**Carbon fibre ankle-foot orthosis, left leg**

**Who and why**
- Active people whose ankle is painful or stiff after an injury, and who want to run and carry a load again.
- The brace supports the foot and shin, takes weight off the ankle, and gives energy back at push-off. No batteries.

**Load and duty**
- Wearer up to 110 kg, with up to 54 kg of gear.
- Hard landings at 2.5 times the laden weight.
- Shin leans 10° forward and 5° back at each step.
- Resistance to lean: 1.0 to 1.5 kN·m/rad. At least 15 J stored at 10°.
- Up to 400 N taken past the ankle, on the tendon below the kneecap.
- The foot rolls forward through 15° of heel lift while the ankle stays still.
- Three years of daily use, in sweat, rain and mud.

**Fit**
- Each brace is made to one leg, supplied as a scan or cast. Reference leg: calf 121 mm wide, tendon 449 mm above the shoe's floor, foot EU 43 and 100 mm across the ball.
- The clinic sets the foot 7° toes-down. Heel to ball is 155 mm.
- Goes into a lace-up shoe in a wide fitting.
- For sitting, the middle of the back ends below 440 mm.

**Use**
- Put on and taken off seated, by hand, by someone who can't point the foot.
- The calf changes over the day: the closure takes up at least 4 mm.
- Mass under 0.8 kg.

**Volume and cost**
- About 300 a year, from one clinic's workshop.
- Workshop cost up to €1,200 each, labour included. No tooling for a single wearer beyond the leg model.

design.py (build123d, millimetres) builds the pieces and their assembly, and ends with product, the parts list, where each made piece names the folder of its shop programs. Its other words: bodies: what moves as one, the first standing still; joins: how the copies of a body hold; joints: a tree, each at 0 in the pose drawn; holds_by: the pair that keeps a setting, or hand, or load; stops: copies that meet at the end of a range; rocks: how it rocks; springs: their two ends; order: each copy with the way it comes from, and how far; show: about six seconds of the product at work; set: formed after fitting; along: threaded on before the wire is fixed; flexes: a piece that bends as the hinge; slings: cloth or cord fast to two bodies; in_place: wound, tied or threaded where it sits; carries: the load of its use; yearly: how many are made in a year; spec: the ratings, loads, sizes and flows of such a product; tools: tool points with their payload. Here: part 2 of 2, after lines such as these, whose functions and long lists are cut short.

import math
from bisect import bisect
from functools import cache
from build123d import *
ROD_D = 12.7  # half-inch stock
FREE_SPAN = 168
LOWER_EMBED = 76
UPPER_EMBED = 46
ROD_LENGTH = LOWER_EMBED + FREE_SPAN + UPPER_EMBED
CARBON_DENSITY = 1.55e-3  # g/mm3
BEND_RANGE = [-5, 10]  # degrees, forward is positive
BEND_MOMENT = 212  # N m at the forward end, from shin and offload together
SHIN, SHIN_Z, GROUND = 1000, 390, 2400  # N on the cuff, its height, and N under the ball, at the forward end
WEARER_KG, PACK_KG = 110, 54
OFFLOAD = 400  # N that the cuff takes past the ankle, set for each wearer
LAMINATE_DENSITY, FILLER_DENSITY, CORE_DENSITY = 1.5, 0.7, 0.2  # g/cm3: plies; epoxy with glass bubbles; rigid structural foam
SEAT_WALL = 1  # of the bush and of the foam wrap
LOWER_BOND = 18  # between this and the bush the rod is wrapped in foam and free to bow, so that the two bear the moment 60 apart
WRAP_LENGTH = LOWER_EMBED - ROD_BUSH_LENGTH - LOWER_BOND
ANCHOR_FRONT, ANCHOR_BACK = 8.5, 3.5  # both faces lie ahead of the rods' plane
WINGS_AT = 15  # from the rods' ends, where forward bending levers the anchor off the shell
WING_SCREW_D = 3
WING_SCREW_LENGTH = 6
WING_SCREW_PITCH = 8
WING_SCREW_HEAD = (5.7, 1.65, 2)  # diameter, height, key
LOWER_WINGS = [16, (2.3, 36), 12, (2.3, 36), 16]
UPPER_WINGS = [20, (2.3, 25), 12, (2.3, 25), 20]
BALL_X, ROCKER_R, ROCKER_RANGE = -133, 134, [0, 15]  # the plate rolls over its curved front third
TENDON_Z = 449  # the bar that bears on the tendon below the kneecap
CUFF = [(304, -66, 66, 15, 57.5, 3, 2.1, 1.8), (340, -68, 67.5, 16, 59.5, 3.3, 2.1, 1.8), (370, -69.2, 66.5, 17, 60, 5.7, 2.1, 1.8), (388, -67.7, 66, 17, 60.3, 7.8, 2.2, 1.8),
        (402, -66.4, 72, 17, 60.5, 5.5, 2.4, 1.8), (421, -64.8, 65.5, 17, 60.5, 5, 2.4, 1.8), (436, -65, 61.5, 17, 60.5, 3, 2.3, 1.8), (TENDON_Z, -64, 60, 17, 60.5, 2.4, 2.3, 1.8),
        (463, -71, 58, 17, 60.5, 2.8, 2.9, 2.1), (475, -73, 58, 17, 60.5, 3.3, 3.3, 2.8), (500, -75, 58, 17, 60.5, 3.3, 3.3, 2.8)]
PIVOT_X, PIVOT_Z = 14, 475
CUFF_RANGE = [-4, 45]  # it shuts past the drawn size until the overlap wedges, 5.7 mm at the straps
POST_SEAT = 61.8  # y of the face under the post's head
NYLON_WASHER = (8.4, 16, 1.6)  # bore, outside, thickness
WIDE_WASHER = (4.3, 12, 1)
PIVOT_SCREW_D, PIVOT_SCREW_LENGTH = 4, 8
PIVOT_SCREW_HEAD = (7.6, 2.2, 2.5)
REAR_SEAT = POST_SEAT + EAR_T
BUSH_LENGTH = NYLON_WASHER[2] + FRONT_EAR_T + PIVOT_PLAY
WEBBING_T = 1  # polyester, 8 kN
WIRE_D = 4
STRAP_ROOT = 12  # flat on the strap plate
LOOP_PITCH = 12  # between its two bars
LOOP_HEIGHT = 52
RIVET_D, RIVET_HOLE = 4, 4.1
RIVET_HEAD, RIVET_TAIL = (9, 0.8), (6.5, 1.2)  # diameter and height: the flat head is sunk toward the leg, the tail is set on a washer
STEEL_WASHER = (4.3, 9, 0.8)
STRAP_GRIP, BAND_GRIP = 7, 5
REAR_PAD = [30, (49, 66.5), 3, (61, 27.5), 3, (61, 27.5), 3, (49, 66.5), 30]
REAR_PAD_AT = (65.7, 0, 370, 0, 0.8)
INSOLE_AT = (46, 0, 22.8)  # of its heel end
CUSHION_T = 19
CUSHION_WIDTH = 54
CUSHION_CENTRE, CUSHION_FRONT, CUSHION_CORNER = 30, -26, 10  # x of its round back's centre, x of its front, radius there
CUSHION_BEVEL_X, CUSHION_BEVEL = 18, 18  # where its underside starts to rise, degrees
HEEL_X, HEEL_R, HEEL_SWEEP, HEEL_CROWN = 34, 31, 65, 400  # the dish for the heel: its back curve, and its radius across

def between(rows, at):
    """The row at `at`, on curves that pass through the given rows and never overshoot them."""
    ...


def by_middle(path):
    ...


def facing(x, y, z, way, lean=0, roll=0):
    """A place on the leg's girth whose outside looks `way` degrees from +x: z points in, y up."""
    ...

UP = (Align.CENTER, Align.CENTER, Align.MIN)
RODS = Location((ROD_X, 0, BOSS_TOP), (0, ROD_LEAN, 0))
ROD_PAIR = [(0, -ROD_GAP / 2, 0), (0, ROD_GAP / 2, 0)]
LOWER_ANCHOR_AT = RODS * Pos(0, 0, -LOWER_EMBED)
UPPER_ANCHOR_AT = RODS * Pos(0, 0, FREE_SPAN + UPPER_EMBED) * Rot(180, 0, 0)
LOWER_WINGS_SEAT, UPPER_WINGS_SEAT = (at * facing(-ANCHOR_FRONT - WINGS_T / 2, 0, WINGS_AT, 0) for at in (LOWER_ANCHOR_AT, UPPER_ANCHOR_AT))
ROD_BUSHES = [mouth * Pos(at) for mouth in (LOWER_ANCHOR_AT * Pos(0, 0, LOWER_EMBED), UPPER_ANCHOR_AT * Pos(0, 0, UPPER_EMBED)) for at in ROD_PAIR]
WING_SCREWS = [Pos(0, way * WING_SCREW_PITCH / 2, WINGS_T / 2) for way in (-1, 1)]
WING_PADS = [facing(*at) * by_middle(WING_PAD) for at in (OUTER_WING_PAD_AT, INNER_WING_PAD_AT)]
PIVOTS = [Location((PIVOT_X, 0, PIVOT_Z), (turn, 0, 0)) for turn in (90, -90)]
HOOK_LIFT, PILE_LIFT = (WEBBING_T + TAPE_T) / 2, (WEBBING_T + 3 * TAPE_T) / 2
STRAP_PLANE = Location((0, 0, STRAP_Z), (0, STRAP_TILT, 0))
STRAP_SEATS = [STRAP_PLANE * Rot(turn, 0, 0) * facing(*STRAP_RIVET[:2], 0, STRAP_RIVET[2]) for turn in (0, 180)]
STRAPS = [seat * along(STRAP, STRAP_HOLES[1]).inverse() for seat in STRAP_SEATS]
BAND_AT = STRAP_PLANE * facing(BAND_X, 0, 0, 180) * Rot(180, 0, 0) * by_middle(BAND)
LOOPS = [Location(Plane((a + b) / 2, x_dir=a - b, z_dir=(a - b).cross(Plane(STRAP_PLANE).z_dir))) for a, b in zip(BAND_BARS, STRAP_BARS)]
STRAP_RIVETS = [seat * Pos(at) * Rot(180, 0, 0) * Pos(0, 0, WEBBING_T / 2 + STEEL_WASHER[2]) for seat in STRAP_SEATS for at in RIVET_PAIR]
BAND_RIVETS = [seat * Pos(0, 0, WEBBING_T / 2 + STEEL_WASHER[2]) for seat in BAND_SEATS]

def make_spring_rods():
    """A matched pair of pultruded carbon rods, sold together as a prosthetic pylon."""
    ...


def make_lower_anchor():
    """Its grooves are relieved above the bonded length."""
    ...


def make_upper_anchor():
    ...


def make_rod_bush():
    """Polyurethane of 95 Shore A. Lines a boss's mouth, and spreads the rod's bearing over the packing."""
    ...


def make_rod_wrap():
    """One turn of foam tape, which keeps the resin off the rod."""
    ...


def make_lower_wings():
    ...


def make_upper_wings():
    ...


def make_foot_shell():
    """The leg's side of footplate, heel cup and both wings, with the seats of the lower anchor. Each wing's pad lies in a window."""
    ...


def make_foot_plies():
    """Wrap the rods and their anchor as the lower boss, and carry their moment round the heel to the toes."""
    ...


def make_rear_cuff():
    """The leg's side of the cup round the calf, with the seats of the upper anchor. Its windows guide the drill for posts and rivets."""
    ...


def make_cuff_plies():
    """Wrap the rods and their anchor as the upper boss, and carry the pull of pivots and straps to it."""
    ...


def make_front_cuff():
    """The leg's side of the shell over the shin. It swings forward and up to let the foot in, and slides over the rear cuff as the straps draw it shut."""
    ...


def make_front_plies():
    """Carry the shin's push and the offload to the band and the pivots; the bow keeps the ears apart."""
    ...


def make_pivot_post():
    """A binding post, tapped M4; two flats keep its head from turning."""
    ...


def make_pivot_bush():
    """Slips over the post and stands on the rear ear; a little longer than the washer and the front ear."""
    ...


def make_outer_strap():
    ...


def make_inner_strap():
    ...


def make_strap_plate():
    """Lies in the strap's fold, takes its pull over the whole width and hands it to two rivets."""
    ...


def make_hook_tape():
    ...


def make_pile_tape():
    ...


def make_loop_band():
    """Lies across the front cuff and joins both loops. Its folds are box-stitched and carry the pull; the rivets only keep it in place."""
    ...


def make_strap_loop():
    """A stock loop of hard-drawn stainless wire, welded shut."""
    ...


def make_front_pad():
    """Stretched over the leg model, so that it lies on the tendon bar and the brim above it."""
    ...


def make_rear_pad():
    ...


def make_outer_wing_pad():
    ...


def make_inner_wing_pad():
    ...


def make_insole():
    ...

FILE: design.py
def make_heel_cushion():
    """A wedge of urethane foam, dished for the heel cup."""
    half, lead = CUSHION_WIDTH / 2, CUSHION_FRONT - 5
    with BuildPart() as cushion:
        with BuildSketch() as plan:
            with BuildLine():
                Polyline((CUSHION_CENTRE, half), (CUSHION_FRONT, half), (CUSHION_FRONT, -half), (CUSHION_CENTRE, -half))
                ThreePointArc((CUSHION_CENTRE, -half), (CUSHION_CENTRE + half, 0), (CUSHION_CENTRE, half))
            make_face()
            fillet(plan.vertices().group_by(Axis.X)[0], CUSHION_CORNER)
        extrude(amount=2 * CUSHION_T)
        with BuildSketch(Plane.YZ.offset(lead)):
            with Locations((0, CUSHION_T + HEEL_CROWN)):
                Circle(HEEL_CROWN)
            with Locations((0, CUSHION_T)):
                Rectangle(3 * half, 2 * (HEEL_R - 1), mode=Mode.INTERSECT)
        dish = cushion.pending_faces[0]
        extrude(amount=HEEL_X - lead, mode=Mode.SUBTRACT)
        revolve(dish.translate((HEEL_X - lead, 0, 0)), Axis((HEEL_X, 0, CUSHION_T + HEEL_R), (0, -1, 0)), 90, mode=Mode.SUBTRACT)
        split(bisect_by=Plane(Location((CUSHION_BEVEL_X, 0, 0), (0, CUSHION_BEVEL, 0))), keep=Keep.TOP)
    return cushion.part


# ---------------------------------------------------------------- Standard parts

def washer(bore, outside, thickness):
    with BuildPart() as disc:
        Cylinder(outside / 2, thickness, align=UP)
        Cylinder(bore / 2, thickness, align=UP, mode=Mode.SUBTRACT)
    return disc.part


def button_screw(d, size, head):
    across, high, key = head
    with BuildPart() as screw:
        with BuildSketch(Plane.XZ):
            with BuildLine():
                Polyline((0.2 * across, high), (0, high), (0, -size), (0.39 * d, -size), (d / 2, 0.12 * d - size), (d / 2, 0), (across / 2, 0), (across / 2, 0.15 * high))
                RadiusArc((across / 2, 0.15 * high), (0.2 * across, high), -0.6 * across)
            make_face()
        revolve(axis=Axis.Z)
        with BuildSketch(Plane.XY.offset(high)):
            RegularPolygon(key / 2, 6, major_radius=False)
        extrude(amount=-0.6 * high, mode=Mode.SUBTRACT)
    return screw.part


def belt_rivet(grip):
    """A flat head toward the leg; the tail as it is set."""
    r, (head, thick), (tail, high) = RIVET_D / 2, RIVET_HEAD, RIVET_TAIL
    with BuildPart() as pin:
        with BuildSketch(Plane.XZ):
            with BuildLine():
                Polyline((tail / 2, -grip), (r, -grip), (r, 0), (head / 2, 0), (head / 2, thick), (0, thick), (0, -grip - high))
                TangentArc((0, -grip - high), (tail / 2, -grip), tangent=(1, 0))
            make_face()
        revolve(axis=Axis.Z)
    return pin.part


def make_nylon_washer():
    return washer(*NYLON_WASHER)


def make_rivet_washer():
    return washer(*STEEL_WASHER)


def make_pivot_washer():
    return washer(*WIDE_WASHER)


def make_wing_screw():
    return button_screw(WING_SCREW_D, WING_SCREW_LENGTH, WING_SCREW_HEAD)


def make_pivot_screw():
    return button_screw(PIVOT_SCREW_D, PIVOT_SCREW_LENGTH, PIVOT_SCREW_HEAD)


def make_strap_rivet():
    return belt_rivet(STRAP_GRIP)


def make_band_rivet():
    return belt_rivet(BAND_GRIP)


if __name__ == "__main__":
    wing_screw, post, bush, pivot_screw, loop = make_wing_screw(), make_pivot_post(), make_pivot_bush(), make_pivot_screw(), make_strap_loop()
    nylon_washer, pivot_washer, rivet_washer, strap_rivet, band_rivet = make_nylon_washer(), make_pivot_washer(), make_rivet_washer(), make_strap_rivet(), make_band_rivet()
    hook_tape, pile_tape, strap_plate, rod_bush, rod_wrap = make_hook_tape(), make_pile_tape(), make_strap_plate(), make_rod_bush(), make_rod_wrap()
    assembly = Compound(children=[
        Location() * make_foot_shell(),  # Foot shell-1
        Location() * make_heel_cushion(),  # Heel cushion-1
        Location(INSOLE_AT, (0, 0, 180)) * make_insole(),  # Insole-1
        WING_PADS[0] * make_outer_wing_pad(),  # Outer wing pad-1
        WING_PADS[1] * make_inner_wing_pad(),  # Inner wing pad-1
        LOWER_ANCHOR_AT * make_lower_anchor(),  # Lower anchor-1
        LOWER_WINGS_SEAT * by_middle(LOWER_WINGS) * make_lower_wings(),  # Lower anchor wings-1
        Location() * make_foot_plies(),  # Foot plies-1
        RODS * Pos(0, 0, -LOWER_EMBED) * make_spring_rods(),  # Twin spring rods-1
        *[at * rod_bush for at in ROD_BUSHES],  # Rod bush
        *[LOWER_ANCHOR_AT * Pos(x, y, LOWER_BOND) * rod_wrap for x, y, _ in ROD_PAIR],  # Rod wrap
        UPPER_ANCHOR_AT * make_upper_anchor(),  # Upper anchor-1
        UPPER_WINGS_SEAT * by_middle(UPPER_WINGS) * make_upper_wings(),  # Upper anchor wings-1
        Location() * make_cuff_plies(),  # Cuff plies-1
        *[seat * at * wing_screw for seat in (LOWER_WINGS_SEAT, UPPER_WINGS_SEAT) for at in WING_SCREWS],  # Wing screw
        Location() * make_rear_cuff(),  # Rear cuff-1
        facing(*REAR_PAD_AT) * by_middle(REAR_PAD) * make_rear_pad(),  # Rear pad-1
        Location() * make_front_cuff(),  # Front cuff-1
        Location() * make_front_plies(),  # Front plies-1
        Location() * make_front_pad(),  # Front pad-1
        *[at * Pos(0, 0, POST_SEAT) * post for at in PIVOTS],  # Pivot post
        *[at * Pos(0, 0, REAR_SEAT) * bush for at in PIVOTS],  # Pivot bush
        *[at * Pos(0, 0, REAR_SEAT) * nylon_washer for at in PIVOTS],  # Nylon washer
        *[at * Pos(0, 0, REAR_SEAT + BUSH_LENGTH) * pivot_washer for at in PIVOTS],  # Pivot washer
        *[at * Pos(0, 0, REAR_SEAT + BUSH_LENGTH + WIDE_WASHER[2]) * pivot_screw for at in PIVOTS],  # Pivot screw
        STRAPS[0] * make_outer_strap(),  # Outer strap-1
        STRAPS[1] * make_inner_strap(),  # Inner strap-1
        *[seat * Pos(0, 0, WEBBING_T / 2) * strap_plate for seat in STRAP_SEATS],  # Strap plate
        *[seat * Pos(STRAP_ROOT / 2, 0, -HOOK_LIFT) * hook_tape for seat in STRAP_SEATS],  # Hook tape
        *[seat * Pos(-STRAP_ROOT / 2, 0, -PILE_LIFT) * pile_tape for seat in STRAP_SEATS],  # Pile tape
        BAND_AT * make_loop_band(),  # Loop band-1
        *[at * loop for at in LOOPS],  # Strap loop
        *[at * Location((0, 0, -STRAP_GRIP), (180, 0, 0)) * strap_rivet for at in STRAP_RIVETS],  # Strap rivet
        *[at * Location((0, 0, -BAND_GRIP), (180, 0, 0)) * band_rivet for at in BAND_RIVETS],  # Band rivet
        *[at * Pos(0, 0, -STEEL_WASHER[2]) * rivet_washer for at in STRAP_RIVETS + BAND_RIVETS],  # Rivet washer
    ])


def axis_of(at, z=1):
    """A place's z axis in the product."""
    return [round(z * v, 4) for v in Plane(at).z_dir]


def spot(at):
    return [round(v, 2) for v in at.position]


def anchor_steps(end, screws, seat):
    return {"group": f"{end.lower()} anchor", "steps": [
        {"put": [f"{end} anchor-1"]},
        {"put": [f"{end} anchor wings-1"], "from": axis_of(seat), "travel": 20},
        {"put": [f"Wing screw-{n}" for n in screws], "from": axis_of(seat), "travel": 40}]}


ANCHOR_THREADS = [{"male": False, "d": WING_SCREW_D, "pitch": 0.5, "from": [-ANCHOR_FRONT, 0, z], "to": [-ANCHOR_BACK, 0, z]}
                  for z in (WINGS_AT - WING_SCREW_PITCH / 2, WINGS_AT + WING_SCREW_PITCH / 2)]
STRAP_NAMES = ["Outer strap-1", "Inner strap-1"]
TAPE_NAMES = ["Hook tape-1", "Hook tape-2", "Pile tape-1", "Pile tape-2"]
SHELL, CARBON, FOAM, WEBBING = "#1d1d1c plastic", "#2f2e29 plastic", "#3c3d40 foam", "#2a2827 fabric"
# Only tape, braid, resin and core are bought: they are laid over the printed shell by hand, to its lay-up sheet. Each lay-up is drawn as one cured solid
PLIES = {"bought": "carbon tape and braid by the metre, with laminating epoxy, filler and core foam", "material": "carbon fibre"}

product = {
    "name": "Ankle-foot orthosis with twin spring rods (), left",
    "yearly": 300,  # an estimate for one clinic's workshop; each is made to one wearer's cast
    "pieces": {
        "Foot shell": {"folder": "foot_shell", "material": "PA12", "finish": SHELL},
        "Rear cuff": {"folder": "rear_cuff", "material": "PA12", "finish": SHELL},
        "Front cuff": {"folder": "front_cuff", "material": "PA12", "finish": SHELL},
        "Twin spring rods": {"bought": f"pair of pultruded carbon pylon rods {ROD_D} x {ROD_LENGTH}, 100 GPa, 1700 MPa in bending, 70 MPa in shear", "material": "carbon fibre", "finish": "#1f2a52 paint",
                             "grams": round(math.pi / 2 * ROD_D ** 2 * ROD_LENGTH * CARBON_DENSITY)},
        "Rod bush": {"folder": "rod_bush", "material": "TPU", "finish": "#272523 plastic"},
        "Rod wrap": {"bought": f"self-adhesive closed-cell foam tape {SEAT_WALL} thick, cut to {WRAP_LENGTH} wide", "material": "foam", "finish": FOAM},
        "Lower anchor": {"folder": "lower_anchor", "material": "aluminium 7075-T6", "finish": "anodised aluminium", "threads": ANCHOR_THREADS},
        "Upper anchor": {"folder": "upper_anchor", "material": "aluminium 7075-T6", "finish": "anodised aluminium", "threads": ANCHOR_THREADS},
        "Lower anchor wings": {"folder": "lower_wings", "material": "stainless steel 304", "finish": "stainless steel"},
        "Upper anchor wings": {"folder": "upper_wings", "material": "stainless steel 304", "finish": "stainless steel"},
        "Wing screw": {"bought": f"ISO7380 M{WING_SCREW_D}x{WING_SCREW_LENGTH}", "finish": "stainless steel"},
        "Foot plies": {**PLIES, "finish": "#272523 plastic", "grams": round(151 * LAMINATE_DENSITY + 54 * FILLER_DENSITY)},  # cm3 of each
        "Cuff plies": {**PLIES, "finish": CARBON, "grams": round(54.2 * LAMINATE_DENSITY + 7.9 * FILLER_DENSITY + 14.8 * CORE_DENSITY)},
        "Front plies": {**PLIES, "finish": CARBON, "grams": round(33.4 * LAMINATE_DENSITY + 24.5 * CORE_DENSITY)},
        "Pivot post": {"folder": "pivot_post", "material": "stainless steel 303", "finish": "stainless steel"},
        "Pivot bush": {"folder": "pivot_bush", "material": "stainless steel 303", "finish": "stainless steel"},
        "Nylon washer": {"bought": "NYLON M8"},
        "Pivot washer": {"bought": "wide washer DIN 9021, 4.3 x 12 x 1", "material": "stainless steel 304", "finish": "stainless steel"},
        "Pivot screw": {"bought": f"ISO7380 M{PIVOT_SCREW_D}x{PIVOT_SCREW_LENGTH}", "finish": "stainless steel"},
        "Outer strap": {"folder": "outer_strap", "material": "fabric", "finish": WEBBING},
        "Inner strap": {"folder": "inner_strap", "material": "fabric", "finish": WEBBING},
        "Strap plate": {"folder": "strap_plate", "material": "acetal (POM)", "finish": "black plastic"},
        "Hook tape": {"folder": "hook_tape", "material": "fabric", "finish": WEBBING},
        "Pile tape": {"folder": "pile_tape", "material": "fabric", "finish": WEBBING},
        "Loop band": {"folder": "loop_band", "material": "fabric", "finish": WEBBING},
        "Strap loop": {"bought": f"welded rectangular webbing loop {LOOP_HEIGHT - WIRE_D} x {LOOP_PITCH - WIRE_D}, hard-drawn stainless wire {WIRE_D}, rated 2 kN", "material": "stainless steel 304", "finish": "stainless steel"},
        "Strap rivet": {"bought": f"RIVET {RIVET_D}x{STRAP_GRIP} with flat head (belt rivet)", "material": "copper", "finish": "copper", "set": True},
        "Band rivet": {"bought": f"RIVET {RIVET_D}x{BAND_GRIP} with flat head (belt rivet)", "material": "copper", "finish": "copper", "set": True},
        "Rivet washer": {"bought": "ISO7089 M4", "finish": "stainless steel"},
        "Front pad": {"folder": "front_pad", "material": "felt", "finish": "#3c3d40 felt"},
        "Rear pad": {"folder": "rear_pad", "material": "foam", "finish": FOAM},
        "Outer wing pad": {"folder": "outer_wing_pad", "material": "foam", "finish": FOAM},
        "Inner wing pad": {"folder": "inner_wing_pad", "material": "foam", "finish": FOAM},
        "Insole": {"folder": "insole", "material": "foam", "finish": FOAM},
        "Heel cushion": {"folder": "heel_cushion", "material": "foam", "finish": "#6b6d70 foam"},
    },
    "bodies": {
        "foot": ["Foot shell-1"],
        "cuff": ["Rear cuff-1", "Rear pad-1", "Upper anchor-1", "Upper anchor wings-1", "Cuff plies-1", "Wing screw-3", "Wing screw-4", "Rod bush-3", "Rod bush-4",
                 *STRAP_NAMES, *TAPE_NAMES,
                 *(f"{piece}-{n}" for piece in ("Pivot post", "Pivot bush", "Pivot washer", "Pivot screw", "Strap plate") for n in (1, 2)),
                 *(f"{piece}-{n}" for piece in ("Strap rivet", "Rivet washer") for n in (1, 2, 3, 4))],
        "front": ["Front cuff-1", "Front plies-1", "Front pad-1", "Loop band-1", "Strap loop-1", "Strap loop-2", "Band rivet-1", "Band rivet-2", "Rivet washer-5", "Rivet washer-6",
                  "Nylon washer-1", "Nylon washer-2"],
    },
    "joins": [
        *([piece, "Foot plies-1", "glue"] for piece in ("Foot shell-1", "Lower anchor-1", "Lower anchor wings-1", "Twin spring rods-1", "Rod bush-1", "Rod bush-2",
                                                        "Heel cushion-1", "Insole-1", "Outer wing pad-1", "Inner wing pad-1")),
        *([piece, "Cuff plies-1", "glue"] for piece in ("Rear cuff-1", "Upper anchor-1", "Upper anchor wings-1", "Twin spring rods-1", "Rod bush-3", "Rod bush-4")),
        ["Rear pad-1", "Rear cuff-1", "glue"],
        *([piece, "Front plies-1", "glue"] for piece in ("Front cuff-1", "Front pad-1")),
        *([f"Rod bush-{n}", "Twin spring rods-1", "glue"] for n in (1, 2, 3, 4)),
        *([f"Rod wrap-{n}", "Twin spring rods-1", "glue"] for n in (1, 2)),
        *([f"Pivot screw-{n}", f"Pivot post-{n}", "glue"] for n in (1, 2)),  # tightened to 1 N m with medium thread locker, which a key still undoes
        ["Twin spring rods-1", "Lower anchor-1", "glue"], ["Twin spring rods-1", "Upper anchor-1", "glue"],
        *([tape_name, strap_name, "sew"] for tape_name, strap_name in zip(TAPE_NAMES, 2 * STRAP_NAMES)),
        *([f"Strap loop-{n}", "Loop band-1", "tie"] for n in (1, 2)),  # the band is folded round the loop's bar and sewn; the loop can swivel in it
    ],
    "joints": [
        {"name": "rod bending", "type": "hinge", "on": "foot", "moves": "cuff", "at": spot(RODS * Pos(0, 0, FREE_SPAN / 2)), "axis": [0, -1, 0], "range": BEND_RANGE,
         "flexes": "Twin spring rods-1"},
        {"name": "cuff opening", "type": "hinge", "on": "cuff", "moves": "front", "at": [PIVOT_X, 0, PIVOT_Z], "axis": [0, 1, 0], "range": CUFF_RANGE,
         "holds_by": ["Outer strap-1", "Strap loop-1"]},  # both straps hold it, each locked by its hook and pile
    ],
    # It stands on heel cushion and ball, on a level floor only: in use the leg and the shoe hold it.
    "rocks": {"axis": [0, -1, 0], "centre": [BALL_X, 0, ROCKER_R], "range": ROCKER_RANGE},
    # No motor, board, sensor or cable: the wearer loads the rods, and they give it back at push-off.
    "springs": [{"copy": "Twin spring rods-1", "from": ["foot", spot(RODS * Pos(0, 0, -LOWER_EMBED))], "to": ["cuff", spot(RODS * Pos(0, 0, FREE_SPAN + UPPER_EMBED))]}],
    "stops": [{"joint": "cuff opening", "at": CUFF_RANGE[0], "between": ["Front cuff-1", "Cuff plies-1"]}],

    "slings": [[name, "cuff", "front"] for name in STRAP_NAMES],
    "order": [
        anchor_steps("Lower", (1, 2), LOWER_WINGS_SEAT),
        anchor_steps("Upper", (3, 4), UPPER_WINGS_SEAT),
        {"group": "strut", "steps": [  # bonded with both anchors on one flat plate, flush with the rods' ends
            {"put": ["Twin spring rods-1"]},
            {"put": ["Rod bush-1", "Rod bush-2"], "from": axis_of(LOWER_ANCHOR_AT, -1), "travel": 90},
            {"put": ["Rod bush-3", "Rod bush-4"], "from": axis_of(UPPER_ANCHOR_AT, -1), "travel": 60},
            {"put": ["Rod wrap-1", "Rod wrap-2"], "in_place": "wound"},
            {"put": ["@lower anchor"], "from": axis_of(LOWER_WINGS_SEAT), "travel": 20},
            {"put": ["@upper anchor"], "from": axis_of(UPPER_WINGS_SEAT), "travel": 20}]},
        {"group": "front cuff", "steps": [
            {"put": ["Front cuff-1"]},
            {"put": ["Front plies-1"], "in_place": "poured"},  # wetted out and cured under vacuum, then trimmed and drilled
            {"put": ["Loop band-1"], "from": [-1, 0, 0], "travel": 40},
            {"put": ["Strap loop-1", "Strap loop-2"], "along": "Loop band-1"},  # the band is sewn round them before it goes on
            *(step for n, at in enumerate(BAND_RIVETS) for step in (
                {"put": [f"Rivet washer-{n + 5}"], "from": axis_of(at), "travel": 20},
                {"put": [f"Band rivet-{n + 1}"], "from": axis_of(at, -1), "travel": 20})),
            {"put": ["Front pad-1"], "from": [1, 0, 0], "travel": 100},
            *({"put": [f"Nylon washer-{n + 1}"], "from": axis_of(at, -1), "travel": 15} for n, at in enumerate(PIVOTS))]},
        # Foot shell and rear cuff sit on the one leg model, which holds them in line; their pegs take the strut.
        {"put": ["Foot shell-1"]},
        {"put": ["@strut"], "from": axis_of(LOWER_WINGS_SEAT, -1), "travel": 40},
        {"put": ["Rear cuff-1"], "from": axis_of(UPPER_WINGS_SEAT), "travel": 40},
        {"put": ["Foot plies-1"], "in_place": "poured"},  # the inner plies go on before the strut, filler and outer plies after it
        {"put": ["Cuff plies-1"], "in_place": "poured"},
        {"put": ["@front cuff"], "from": [-1, 0, 0], "travel": 60},
        *(step for n, at in enumerate(PIVOTS) for step in (
            {"put": [f"Pivot post-{n + 1}"], "from": axis_of(at, -1), "travel": 20},
            {"put": [f"Pivot bush-{n + 1}"], "from": axis_of(at), "travel": 15},
            {"put": [f"Pivot washer-{n + 1}"], "from": axis_of(at), "travel": 15},
            {"put": [f"Pivot screw-{n + 1}"], "from": axis_of(at), "travel": 20})),
        # The tail and the tapes are sewn to the flat strap first, and it is riveted before it is threaded and folded back
        *(step for n, name in enumerate(STRAP_NAMES) for step in (
            {"put": [name], "in_place": "threaded"},
            {"put": [f"Strap plate-{n + 1}"], "from": axis_of(STRAP_PLANE), "travel": 60},
            {"put": [f"Rivet washer-{2 * n + k}" for k in (1, 2)], "from": axis_of(STRAP_PLANE), "travel": 60},
            {"put": [f"Strap rivet-{2 * n + k}" for k in (1, 2)], "from": axis_of(STRAP_SEATS[n]), "travel": 20},
            {"put": [f"Hook tape-{n + 1}"], "in_place": "threaded"},
            {"put": [f"Pile tape-{n + 1}"], "in_place": "threaded"})),
        {"put": ["Rear pad-1"], "from": [0, 0, 1], "travel": 170},
        {"put": ["Outer wing pad-1"], "from": [0, 1, 0], "travel": 30},
        {"put": ["Inner wing pad-1"], "from": [0, -1, 0], "travel": 30},
        {"put": ["Insole-1"], "from": [0, 0, 1], "travel": 60},
        {"put": ["Heel cushion-1"], "from": [0, 0, -1], "travel": 30},
    ],
    "show": [
        {"move": {"cuff opening": CUFF_RANGE[1]}, "seconds": 1.0}, {"move": {"cuff opening": 0}, "seconds": 0.8},
        *2 * [{"move": {"rod bending": BEND_RANGE[0], "rock": 0}, "seconds": 0.5}, {"move": {"rod bending": BEND_RANGE[1]}, "seconds": 0.8},
              {"move": {"rock": ROCKER_RANGE[1] / 2}, "seconds": 0.3}, {"move": {"rod bending": 0, "rock": ROCKER_RANGE[1]}, "seconds": 0.3}],
        {"move": {"rock": 0}, "seconds": 0.4},
    ],
    "tools": [{"on": "Insole-1", "at": INSOLE_AT, "payload_kg": WEARER_KG + PACK_KG}],
    "carries": [{"on": ["Insole-1"], "newtons": GROUND}],
    "spec": {"grams": 630, "loads": [
        {"joint": "rod bending", "newton_metres": BEND_MOMENT},
        {"on": "Front plies-1", "newtons": SHIN, "way": [-1, 0, 0], "at": [between(CUFF, SHIN_Z)[0], 0, SHIN_Z]},
        {"on": "Front plies-1", "newtons": OFFLOAD, "way": [0, 0, -1], "at": [between(CUFF, TENDON_Z)[0], 0, TENDON_Z]}]},
}
